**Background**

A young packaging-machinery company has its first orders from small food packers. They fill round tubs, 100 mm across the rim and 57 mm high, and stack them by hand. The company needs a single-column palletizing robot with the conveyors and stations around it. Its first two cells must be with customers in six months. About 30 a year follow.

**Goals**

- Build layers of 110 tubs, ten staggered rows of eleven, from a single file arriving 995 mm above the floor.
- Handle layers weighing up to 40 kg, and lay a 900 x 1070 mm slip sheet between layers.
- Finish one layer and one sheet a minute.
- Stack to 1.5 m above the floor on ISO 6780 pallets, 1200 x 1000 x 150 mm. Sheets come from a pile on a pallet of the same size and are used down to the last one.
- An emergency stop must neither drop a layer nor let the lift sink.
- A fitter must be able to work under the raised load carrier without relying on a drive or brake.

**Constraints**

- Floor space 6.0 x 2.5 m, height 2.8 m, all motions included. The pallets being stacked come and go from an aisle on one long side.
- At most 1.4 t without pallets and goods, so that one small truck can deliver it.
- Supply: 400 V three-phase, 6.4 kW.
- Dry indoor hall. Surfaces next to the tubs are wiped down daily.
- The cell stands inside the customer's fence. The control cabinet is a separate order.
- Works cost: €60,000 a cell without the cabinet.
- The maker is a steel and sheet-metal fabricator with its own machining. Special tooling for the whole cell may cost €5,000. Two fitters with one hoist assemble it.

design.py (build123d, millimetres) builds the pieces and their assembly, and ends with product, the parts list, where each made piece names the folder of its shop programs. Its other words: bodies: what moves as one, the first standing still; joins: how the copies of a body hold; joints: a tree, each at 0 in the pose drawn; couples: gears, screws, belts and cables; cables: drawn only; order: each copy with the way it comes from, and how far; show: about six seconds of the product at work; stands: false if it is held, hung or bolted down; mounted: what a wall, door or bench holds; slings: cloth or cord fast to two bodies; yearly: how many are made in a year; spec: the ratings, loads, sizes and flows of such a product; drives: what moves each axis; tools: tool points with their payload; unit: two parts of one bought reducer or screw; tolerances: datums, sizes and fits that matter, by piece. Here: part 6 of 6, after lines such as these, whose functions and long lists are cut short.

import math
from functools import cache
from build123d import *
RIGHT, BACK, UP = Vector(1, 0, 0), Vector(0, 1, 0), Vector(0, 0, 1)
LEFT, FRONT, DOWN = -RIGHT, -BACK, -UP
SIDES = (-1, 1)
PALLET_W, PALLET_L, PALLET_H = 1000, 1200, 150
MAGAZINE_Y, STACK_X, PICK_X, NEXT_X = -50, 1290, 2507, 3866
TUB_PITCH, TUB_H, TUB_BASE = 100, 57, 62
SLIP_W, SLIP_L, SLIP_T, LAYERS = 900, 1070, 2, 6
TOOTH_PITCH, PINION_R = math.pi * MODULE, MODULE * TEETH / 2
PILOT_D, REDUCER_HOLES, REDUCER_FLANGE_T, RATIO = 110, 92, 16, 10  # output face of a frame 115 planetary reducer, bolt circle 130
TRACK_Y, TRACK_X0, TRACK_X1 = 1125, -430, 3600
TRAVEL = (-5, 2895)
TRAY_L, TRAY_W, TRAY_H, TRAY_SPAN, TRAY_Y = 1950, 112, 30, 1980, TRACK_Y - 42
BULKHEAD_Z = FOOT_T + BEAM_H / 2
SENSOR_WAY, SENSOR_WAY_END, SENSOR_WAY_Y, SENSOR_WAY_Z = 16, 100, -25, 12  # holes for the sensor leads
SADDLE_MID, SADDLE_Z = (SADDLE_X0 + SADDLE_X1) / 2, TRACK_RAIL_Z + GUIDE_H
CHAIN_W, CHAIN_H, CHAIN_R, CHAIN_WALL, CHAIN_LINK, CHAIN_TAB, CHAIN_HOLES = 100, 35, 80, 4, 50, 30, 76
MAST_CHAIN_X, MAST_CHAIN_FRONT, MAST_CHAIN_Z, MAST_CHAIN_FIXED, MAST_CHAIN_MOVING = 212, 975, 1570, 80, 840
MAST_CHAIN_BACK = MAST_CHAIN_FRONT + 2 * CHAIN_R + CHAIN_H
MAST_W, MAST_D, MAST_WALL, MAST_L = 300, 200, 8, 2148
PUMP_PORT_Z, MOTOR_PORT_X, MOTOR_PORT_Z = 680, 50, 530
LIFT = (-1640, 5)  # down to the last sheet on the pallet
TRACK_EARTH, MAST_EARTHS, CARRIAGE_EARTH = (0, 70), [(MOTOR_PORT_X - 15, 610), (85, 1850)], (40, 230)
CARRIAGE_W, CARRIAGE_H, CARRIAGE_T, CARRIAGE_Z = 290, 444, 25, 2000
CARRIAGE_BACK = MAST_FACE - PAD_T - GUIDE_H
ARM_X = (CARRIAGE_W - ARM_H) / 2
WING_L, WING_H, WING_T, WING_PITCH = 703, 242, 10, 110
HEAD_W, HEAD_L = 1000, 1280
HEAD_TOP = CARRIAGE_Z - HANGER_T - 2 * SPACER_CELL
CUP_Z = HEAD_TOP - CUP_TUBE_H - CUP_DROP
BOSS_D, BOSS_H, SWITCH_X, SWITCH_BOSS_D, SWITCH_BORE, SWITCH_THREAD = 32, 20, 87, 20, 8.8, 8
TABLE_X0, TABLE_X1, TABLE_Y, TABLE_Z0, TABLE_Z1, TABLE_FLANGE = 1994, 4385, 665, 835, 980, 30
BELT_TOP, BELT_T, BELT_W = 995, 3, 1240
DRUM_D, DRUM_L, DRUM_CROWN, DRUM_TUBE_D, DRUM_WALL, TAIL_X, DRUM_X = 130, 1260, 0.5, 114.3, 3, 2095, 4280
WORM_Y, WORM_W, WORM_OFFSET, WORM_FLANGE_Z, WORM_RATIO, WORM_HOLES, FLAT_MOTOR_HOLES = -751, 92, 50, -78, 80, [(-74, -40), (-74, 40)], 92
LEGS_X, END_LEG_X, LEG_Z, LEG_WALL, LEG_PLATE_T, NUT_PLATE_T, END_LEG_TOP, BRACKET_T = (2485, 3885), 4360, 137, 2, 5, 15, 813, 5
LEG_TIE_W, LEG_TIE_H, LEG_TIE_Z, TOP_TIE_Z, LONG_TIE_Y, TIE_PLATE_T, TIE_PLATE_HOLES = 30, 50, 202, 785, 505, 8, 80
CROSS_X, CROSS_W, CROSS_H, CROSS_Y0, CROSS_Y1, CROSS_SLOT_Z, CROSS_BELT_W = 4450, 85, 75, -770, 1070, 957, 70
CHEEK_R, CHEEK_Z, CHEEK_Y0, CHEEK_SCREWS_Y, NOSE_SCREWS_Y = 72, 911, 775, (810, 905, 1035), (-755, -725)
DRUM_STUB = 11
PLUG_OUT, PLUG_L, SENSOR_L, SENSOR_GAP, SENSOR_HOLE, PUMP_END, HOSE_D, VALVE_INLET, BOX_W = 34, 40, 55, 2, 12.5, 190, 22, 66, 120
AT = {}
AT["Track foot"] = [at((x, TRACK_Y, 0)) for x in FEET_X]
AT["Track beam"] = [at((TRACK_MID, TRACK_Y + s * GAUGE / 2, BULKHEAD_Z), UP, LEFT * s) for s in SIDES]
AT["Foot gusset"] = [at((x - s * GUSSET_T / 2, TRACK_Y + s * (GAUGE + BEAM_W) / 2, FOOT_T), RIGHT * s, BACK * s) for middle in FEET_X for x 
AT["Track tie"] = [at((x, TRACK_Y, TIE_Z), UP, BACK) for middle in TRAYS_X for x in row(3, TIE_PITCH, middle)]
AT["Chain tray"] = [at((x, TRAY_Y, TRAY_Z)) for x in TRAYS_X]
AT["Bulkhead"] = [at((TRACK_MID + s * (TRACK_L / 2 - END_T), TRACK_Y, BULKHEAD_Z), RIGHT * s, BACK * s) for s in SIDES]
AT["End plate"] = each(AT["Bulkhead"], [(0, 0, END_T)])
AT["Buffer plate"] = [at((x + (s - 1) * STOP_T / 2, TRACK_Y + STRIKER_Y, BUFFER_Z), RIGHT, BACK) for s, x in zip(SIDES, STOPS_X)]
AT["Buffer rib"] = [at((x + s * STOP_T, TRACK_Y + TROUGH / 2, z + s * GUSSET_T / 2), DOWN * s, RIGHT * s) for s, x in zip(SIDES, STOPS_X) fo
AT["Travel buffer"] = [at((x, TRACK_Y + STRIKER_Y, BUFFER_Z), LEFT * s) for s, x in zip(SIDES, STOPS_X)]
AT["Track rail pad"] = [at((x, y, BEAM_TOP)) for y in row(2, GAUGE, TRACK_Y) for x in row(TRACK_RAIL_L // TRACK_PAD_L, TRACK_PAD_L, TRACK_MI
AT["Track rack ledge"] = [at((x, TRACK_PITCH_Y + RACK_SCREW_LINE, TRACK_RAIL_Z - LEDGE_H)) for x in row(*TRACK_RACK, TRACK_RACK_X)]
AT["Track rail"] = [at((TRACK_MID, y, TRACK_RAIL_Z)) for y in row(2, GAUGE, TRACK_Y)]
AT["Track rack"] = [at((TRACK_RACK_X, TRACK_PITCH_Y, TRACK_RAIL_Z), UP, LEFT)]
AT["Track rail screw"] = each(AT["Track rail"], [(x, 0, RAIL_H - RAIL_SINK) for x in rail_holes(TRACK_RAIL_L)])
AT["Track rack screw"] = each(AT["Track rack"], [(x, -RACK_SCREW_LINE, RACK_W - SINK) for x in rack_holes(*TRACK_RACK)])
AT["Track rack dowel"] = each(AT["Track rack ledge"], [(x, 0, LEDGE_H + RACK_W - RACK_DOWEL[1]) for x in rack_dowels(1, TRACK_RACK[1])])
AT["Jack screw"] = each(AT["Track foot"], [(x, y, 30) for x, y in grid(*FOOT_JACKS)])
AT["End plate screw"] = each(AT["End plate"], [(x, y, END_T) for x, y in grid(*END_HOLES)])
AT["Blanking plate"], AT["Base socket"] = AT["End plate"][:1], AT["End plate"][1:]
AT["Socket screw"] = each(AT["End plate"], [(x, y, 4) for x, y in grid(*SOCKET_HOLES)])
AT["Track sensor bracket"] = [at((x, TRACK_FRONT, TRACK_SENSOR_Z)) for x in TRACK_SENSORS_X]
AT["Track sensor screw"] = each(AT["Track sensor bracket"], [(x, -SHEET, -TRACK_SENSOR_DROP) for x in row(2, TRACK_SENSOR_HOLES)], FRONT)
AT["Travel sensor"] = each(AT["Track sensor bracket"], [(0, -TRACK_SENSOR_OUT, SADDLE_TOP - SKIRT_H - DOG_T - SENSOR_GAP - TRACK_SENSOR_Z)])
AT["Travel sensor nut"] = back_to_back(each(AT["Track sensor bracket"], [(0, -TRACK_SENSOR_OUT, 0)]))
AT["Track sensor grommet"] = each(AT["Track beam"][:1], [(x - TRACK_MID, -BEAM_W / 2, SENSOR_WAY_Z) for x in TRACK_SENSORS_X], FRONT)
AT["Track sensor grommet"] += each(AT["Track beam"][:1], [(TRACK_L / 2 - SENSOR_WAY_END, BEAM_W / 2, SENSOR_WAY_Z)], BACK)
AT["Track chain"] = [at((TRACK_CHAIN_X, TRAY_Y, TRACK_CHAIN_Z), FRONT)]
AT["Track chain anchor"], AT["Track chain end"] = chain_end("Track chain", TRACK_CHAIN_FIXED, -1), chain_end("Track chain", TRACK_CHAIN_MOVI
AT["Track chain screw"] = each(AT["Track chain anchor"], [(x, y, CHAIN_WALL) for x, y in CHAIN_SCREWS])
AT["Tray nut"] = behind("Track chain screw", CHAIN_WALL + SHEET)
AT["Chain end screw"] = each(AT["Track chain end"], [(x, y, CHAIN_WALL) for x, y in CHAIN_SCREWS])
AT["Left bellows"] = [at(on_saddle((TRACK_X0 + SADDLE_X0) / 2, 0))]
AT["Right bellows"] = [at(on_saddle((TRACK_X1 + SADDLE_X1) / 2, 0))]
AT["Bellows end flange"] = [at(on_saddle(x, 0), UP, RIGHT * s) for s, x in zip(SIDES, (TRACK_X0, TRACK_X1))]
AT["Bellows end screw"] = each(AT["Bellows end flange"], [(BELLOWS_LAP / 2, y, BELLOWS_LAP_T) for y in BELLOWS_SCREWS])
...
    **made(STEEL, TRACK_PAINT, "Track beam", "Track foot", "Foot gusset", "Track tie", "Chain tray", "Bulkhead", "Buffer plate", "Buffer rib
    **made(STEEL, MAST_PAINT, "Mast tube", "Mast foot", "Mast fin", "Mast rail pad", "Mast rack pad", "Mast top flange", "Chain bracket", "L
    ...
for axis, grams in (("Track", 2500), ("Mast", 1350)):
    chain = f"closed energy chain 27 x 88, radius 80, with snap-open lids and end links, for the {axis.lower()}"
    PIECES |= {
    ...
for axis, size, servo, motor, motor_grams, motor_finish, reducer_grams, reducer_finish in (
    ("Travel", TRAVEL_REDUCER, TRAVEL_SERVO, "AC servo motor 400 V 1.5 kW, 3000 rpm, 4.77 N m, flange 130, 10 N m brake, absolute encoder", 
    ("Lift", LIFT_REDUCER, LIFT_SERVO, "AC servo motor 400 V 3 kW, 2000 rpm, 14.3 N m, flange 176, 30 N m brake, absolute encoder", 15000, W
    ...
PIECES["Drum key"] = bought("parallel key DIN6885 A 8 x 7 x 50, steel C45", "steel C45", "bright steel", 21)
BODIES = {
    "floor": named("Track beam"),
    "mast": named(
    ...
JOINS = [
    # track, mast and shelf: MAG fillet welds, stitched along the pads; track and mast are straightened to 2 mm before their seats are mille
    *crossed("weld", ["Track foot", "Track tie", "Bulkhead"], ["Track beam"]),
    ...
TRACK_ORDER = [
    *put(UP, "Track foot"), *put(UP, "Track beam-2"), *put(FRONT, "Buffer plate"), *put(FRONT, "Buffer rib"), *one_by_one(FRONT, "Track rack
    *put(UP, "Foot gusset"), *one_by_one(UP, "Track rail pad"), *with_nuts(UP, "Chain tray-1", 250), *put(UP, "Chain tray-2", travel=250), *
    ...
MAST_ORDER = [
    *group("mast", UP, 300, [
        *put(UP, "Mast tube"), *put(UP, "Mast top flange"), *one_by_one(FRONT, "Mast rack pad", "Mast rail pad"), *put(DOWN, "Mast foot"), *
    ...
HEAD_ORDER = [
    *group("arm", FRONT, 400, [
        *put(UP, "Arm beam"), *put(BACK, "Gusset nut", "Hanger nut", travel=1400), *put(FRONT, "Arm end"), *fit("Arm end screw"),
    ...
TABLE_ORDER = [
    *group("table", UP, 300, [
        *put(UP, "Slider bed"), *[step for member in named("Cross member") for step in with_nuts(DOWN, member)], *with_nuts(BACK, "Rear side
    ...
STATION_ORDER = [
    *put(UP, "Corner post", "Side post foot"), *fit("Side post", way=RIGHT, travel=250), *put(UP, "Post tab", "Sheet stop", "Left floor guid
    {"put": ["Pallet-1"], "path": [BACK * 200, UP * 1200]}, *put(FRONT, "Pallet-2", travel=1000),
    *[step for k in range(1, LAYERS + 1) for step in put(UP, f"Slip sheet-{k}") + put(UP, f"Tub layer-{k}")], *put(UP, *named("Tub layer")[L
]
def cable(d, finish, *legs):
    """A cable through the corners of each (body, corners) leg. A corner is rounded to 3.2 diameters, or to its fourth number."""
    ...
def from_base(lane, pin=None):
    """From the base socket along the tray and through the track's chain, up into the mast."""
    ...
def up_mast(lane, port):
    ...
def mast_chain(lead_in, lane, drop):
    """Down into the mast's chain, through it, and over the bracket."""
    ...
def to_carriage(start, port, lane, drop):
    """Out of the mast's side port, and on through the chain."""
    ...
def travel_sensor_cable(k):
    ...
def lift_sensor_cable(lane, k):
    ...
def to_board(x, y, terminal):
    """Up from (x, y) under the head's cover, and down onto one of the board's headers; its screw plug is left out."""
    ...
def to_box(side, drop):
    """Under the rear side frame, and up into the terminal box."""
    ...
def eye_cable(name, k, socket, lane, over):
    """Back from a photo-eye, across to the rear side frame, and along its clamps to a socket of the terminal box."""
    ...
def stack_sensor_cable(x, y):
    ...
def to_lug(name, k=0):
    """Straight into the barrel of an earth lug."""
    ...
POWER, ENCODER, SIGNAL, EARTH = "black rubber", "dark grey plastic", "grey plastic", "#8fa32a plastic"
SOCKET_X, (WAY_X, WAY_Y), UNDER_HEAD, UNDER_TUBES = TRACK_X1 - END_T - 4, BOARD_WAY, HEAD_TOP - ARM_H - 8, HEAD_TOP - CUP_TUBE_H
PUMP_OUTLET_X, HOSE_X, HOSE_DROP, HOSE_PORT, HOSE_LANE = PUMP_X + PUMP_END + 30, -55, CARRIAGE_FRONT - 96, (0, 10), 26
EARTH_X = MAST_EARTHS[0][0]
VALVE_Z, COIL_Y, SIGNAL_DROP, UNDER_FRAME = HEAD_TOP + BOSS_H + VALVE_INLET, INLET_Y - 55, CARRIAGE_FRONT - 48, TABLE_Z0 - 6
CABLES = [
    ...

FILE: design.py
    cable(
        6, SIGNAL, *from_base(-21), up_mast(-21, (-10, -13)), *to_carriage(30, (-10, -13), -34, SIGNAL_DROP),
        ("carriage", [(MAST_CHAIN_X - 34, SIGNAL_DROP, CARRIAGE_Z + 80), (WAY_X + 9, SIGNAL_DROP, HEAD_TOP), (WAY_X + 9, HEAD_L / 2 + 60, UNDER_HEAD), (WAY_X + 9, WAY_Y, UNDER_HEAD)]), to_board(WAY_X + 9, WAY_Y, "cabinet"),
    ),
    cable(
        HOSE_D, CHAIN_GREY,
        ("mast", [(PUMP_OUTLET_X, TRACK_Y, PUMP_PORT_Z + 9), (HOSE_X, TRACK_Y, PUMP_PORT_Z + 9)]), *to_carriage(HOSE_X, HOSE_PORT, HOSE_LANE, HOSE_DROP),
        ("carriage", [(MAST_CHAIN_X + HOSE_LANE, HOSE_DROP, CARRIAGE_Z - 35), (0, HOSE_DROP, CARRIAGE_Z - 35), (0, HEAD_L / 2 + 40, VALVE_Z), (0, INLET_Y + 60, VALVE_Z)]),
    ),
    travel_sensor_cable(0),
    travel_sensor_cable(1),
    lift_sensor_cable(-30, 0),
    lift_sensor_cable(-37, 1),
    stack_sensor_cable(WAY_X - 12, WAY_Y - 7),
    eye_cable("Layer sensor", 0, 0, 20, 30),
    eye_cable("Row sensor", 0, 1, 26, 70),
    eye_cable("Row sensor", 1, 2, 16, 80),
    cable(4, SIGNAL, ("carriage", [(SWITCH_X, INLET_Y + 18, HEAD_TOP + BOSS_H + 24), (SWITCH_X, WAY_Y, HEAD_TOP + BOSS_H + 24), (SWITCH_X, WAY_Y, UNDER_TUBES), (WAY_X - 4, WAY_Y, UNDER_TUBES)]), to_board(WAY_X - 4, WAY_Y, "vacuum")),
    cable(
        5, POWER, ("carriage", [(20, COIL_Y, VALVE_Z), (45, COIL_Y, VALVE_Z), (45, COIL_Y, HEAD_TOP + 30), (45, WAY_Y + 10, HEAD_TOP + 30), (45, WAY_Y + 10, UNDER_TUBES), (WAY_X + 3, WAY_Y + 10, UNDER_TUBES)]),
        to_board(WAY_X + 3, WAY_Y + 10, "valve"),
    ),
    cable(
        8, POWER, ("floor", [(WORM_AXIS.X, WORM_Y + 55, UNDER_FRAME), (WORM_AXIS.X, 15 - TABLE_Y, UNDER_FRAME), *[(END_LEG_X - 20, s * 540, TOP_TIE_Z + 15) for s in SIDES], (WORM_AXIS.X, TABLE_Y - 15, UNDER_FRAME)]),
        to_box(1, 28),
    ),
    cable(
        5, POWER,
        ("floor", [CROSS_AXIS + LEFT * (CROSS_W / 2 + k) for k in (DRUM_STUB, 32)]),
        ("floor", [(END_LEG_X + 35, CHEEK_Y0, CHEEK_Z), (DRUM_X, CHEEK_Y0 - 20, UNDER_FRAME - 10), (DRUM_X - 110, TABLE_Y - 15, UNDER_FRAME - 10)]), to_box(-1, 38),
    ),
    cable(4, EARTH, ("floor", [(SOCKET_X - out, TRACK_Y - 12, BULKHEAD_Z + SENSOR_WAY_Z) for out in (0, 25)] + [(SOCKET_X - 25, TRACK_Y - 60, BULKHEAD_Z + 45), *to_lug("Track earth lug")])),

    cable(
        4, EARTH, *from_base(-42, pin=-16),
        ("mast", [(EARTH_X, TRAY_Y - 30, MOTOR_PORT_Z - 70), (EARTH_X, TRAY_Y - 30, MOTOR_PORT_Z), (EARTH_X, TRACK_Y + MAST_D / 2 + 22, MOTOR_PORT_Z), *to_lug("Mast earth lug")]),
    ),
    cable(
        4, EARTH, *mast_chain([*to_lug("Mast earth lug", 1)[::-1], (MAST_CHAIN_X + 9, *tuple(to_lug("Mast earth lug", 1)[0])[1:]), (MAST_CHAIN_X + 9, MAST_CHAIN_BACK - CHAIN_H / 2, MAST_EARTHS[1][1] - 20)], 9, SIGNAL_DROP),
        ("carriage", [(MAST_CHAIN_X + 9, SIGNAL_DROP, CARRIAGE_Z + WING_H + 5), (ARM_X + 20, SIGNAL_DROP, CARRIAGE_Z + WING_H + 5), *to_lug("Carriage earth lug")]),
    ),
]

PICK_LIFT = BELT_TOP + TUB_H - CUP_Z
PLACE_LIFT = PALLET_H + (LAYERS + 1) * LAYER_PITCH - CUP_Z

product = {
    "name": "Single-column layer palletizer",
    "yearly": 30,
    "pieces": PIECES,
    "bodies": BODIES,
    "joins": JOINS,
    "tolerances": {"together": [["Carriage plate", "Arm gusset"], ["Saddle", "Mast foot"]]},  # the dowel holes of arm and mast are reamed at assembly; each gusset stays on its side of its carriage, and each mast on its saddle
    "joints": [
        {"name": "travel", "type": "slide", "on": "floor", "moves": "mast", "at": [0, TRACK_Y, SADDLE_Z], "axis": RIGHT, "range": TRAVEL},
        {"name": "lift", "type": "slide", "on": "mast", "moves": "carriage", "at": [0, CARRIAGE_BACK, CARRIAGE_Z], "axis": UP, "range": LIFT},
        {"name": "travel pinion", "type": "hinge", "on": "mast", "moves": "travel pinion", "at": TRAVEL_AXIS, "axis": UP},
        {"name": "travel rotor", "type": "hinge", "on": "mast", "moves": "travel rotor", "at": TRAVEL_AXIS, "axis": UP},
        {"name": "lift pinion", "type": "hinge", "on": "carriage", "moves": "lift pinion", "at": LIFT_AXIS, "axis": BACK},
        {"name": "lift rotor", "type": "hinge", "on": "carriage", "moves": "lift rotor", "at": LIFT_AXIS, "axis": BACK},
        {"name": "belt", "type": "hinge", "on": "floor", "moves": "drive drum", "at": DRUM_AXIS, "axis": FRONT},
        {"name": "belt rotor", "type": "hinge", "on": "floor", "moves": "belt rotor", "at": WORM_AXIS, "axis": UP},
        {"name": "tail drum", "type": "hinge", "on": "floor", "moves": "tail drum", "at": TAIL_AXIS, "axis": FRONT},
        {"name": "cross belt", "type": "hinge", "on": "floor", "moves": "cross drum", "at": CROSS_AXIS, "axis": RIGHT},
        {"name": "nose roller", "type": "hinge", "on": "floor", "moves": "nose roller", "at": NOSE_AXIS, "axis": RIGHT},
    ],
    "couples": [
        {"follows": "travel pinion", "drive": "travel", "ratio": math.degrees(1 / PINION_R), "between": ["Travel pinion-1", "Track rack-1"]},
        {"follows": "travel rotor", "drive": "travel pinion", "ratio": RATIO, "between": ["Travel reducer input-1", "Travel reducer output-1"], "unit": True},
        {"follows": "lift pinion", "drive": "lift", "ratio": math.degrees(1 / PINION_R), "between": ["Lift pinion-1", "Mast rack-1"]},
        {"follows": "lift rotor", "drive": "lift pinion", "ratio": RATIO, "between": ["Lift reducer input-1", "Lift reducer output-1"], "unit": True},
        {"follows": "belt rotor", "drive": "belt", "ratio": WORM_RATIO, "between": ["Worm-1", "Worm wheel-1"], "unit": True},
        {"follows": "tail drum", "drive": "belt", "between": ["Tail lagging-1", "Drive lagging-1"], "belt": "Belt-1"},
        {"follows": "nose roller", "drive": "cross belt", "between": ["Nose roller-1", "Drum motor shell-1"], "belt": "Cross belt-1"},
    ],
    "drives": [  # servos: motor torque x 10 x 0.95 over the pinion's 48 mm; the lift's peak is limited to 226 N m on its reducer, which is rated at 230. Belt: 0.8 x 80 x 0.55
        {"joint": "travel", "by": ["Travel stator-1", "Travel rotor-1"], "rated": 940, "peak": 2800, "speed": 1500, "brake": True},
        {"joint": "lift", "by": ["Lift stator-1", "Lift rotor-1"], "rated": 2830, "peak": 4700, "speed": 1000, "brake": True},
        {"joint": "belt", "by": ["Belt stator-1", "Belt rotor-1"], "rated": 35, "peak": 70, "speed": 225},
        {"joint": "cross belt", "by": ["Drum motor axle-1", "Drum motor shell-1"], "rated": 3, "peak": 6, "speed": 570},
    ],
    # With 40 kg on the head the lift bears 1820 N, and its brake holds 6250 N. The travel's brake gives 2080 N, and stops its 560 kg and rotor from full speed in 340 mm.
    # The buffers take full speed: 710 J and 20 kN on the travel (14 kN on a striker screw), 260 J on two of the lift's.
    # The arm's dowels bear 49 MPa at a stop on the brake (2 kN m), and 110 MPa at one on the buffers (4.5 kN m).
    "tools": [{"on": "Cup tube-6", "at": [0, 0, CUP_Z], "payload_kg": 40}],
    "slings": [["Left bellows-1", "floor", "mast"], ["Right bellows-1", "floor", "mast"], ["Track chain-1", "floor", "mast"], ["Mast chain-1", "mast", "carriage"]],
    "cables": CABLES,
    "order": TRACK_ORDER + MAST_ORDER + HEAD_ORDER + TABLE_ORDER + STATION_ORDER,
    "show": [
        {"move": {"travel": PICK_X, "lift": PICK_LIFT + 300, "belt": 400, "cross belt": 900}, "seconds": 2.4},
        {"move": {"lift": PICK_LIFT}, "seconds": 0.6},
        {"move": {"lift": PICK_LIFT + 200}, "seconds": 0.5},
        {"move": {"travel": STACK_X}, "seconds": 1.6},
        {"move": {"lift": PLACE_LIFT}, "seconds": 0.9},
        {"move": {"lift": PICK_LIFT + 200}, "seconds": 0.9},
        {"move": {"travel": 0}, "seconds": 1.6},
        {"move": {"lift": LIFT[0]}, "seconds": 1.3},
        {"move": {"lift": 0}, "seconds": 1.8},
    ],
    "stands": False,
    # Feet, tabs and guides are held by the site's floor anchors; the pallets only stand on the floor
    "mounted": named("Track foot", "Post tab", "Side post foot", "Left floor guide", "Right floor guide", "Back stop", "Pallet"),
    "spec": {
        "grams": 1100000,
        "volts": 400,
        "watts": 6400,
        "flows": [{"of": "air", "bar": -0.6, "in": AT["Suction cup"][0].position + DOWN * 100, "out": [0, INLET_Y + 55, VALVE_Z], "bore": 3}],
    },
}
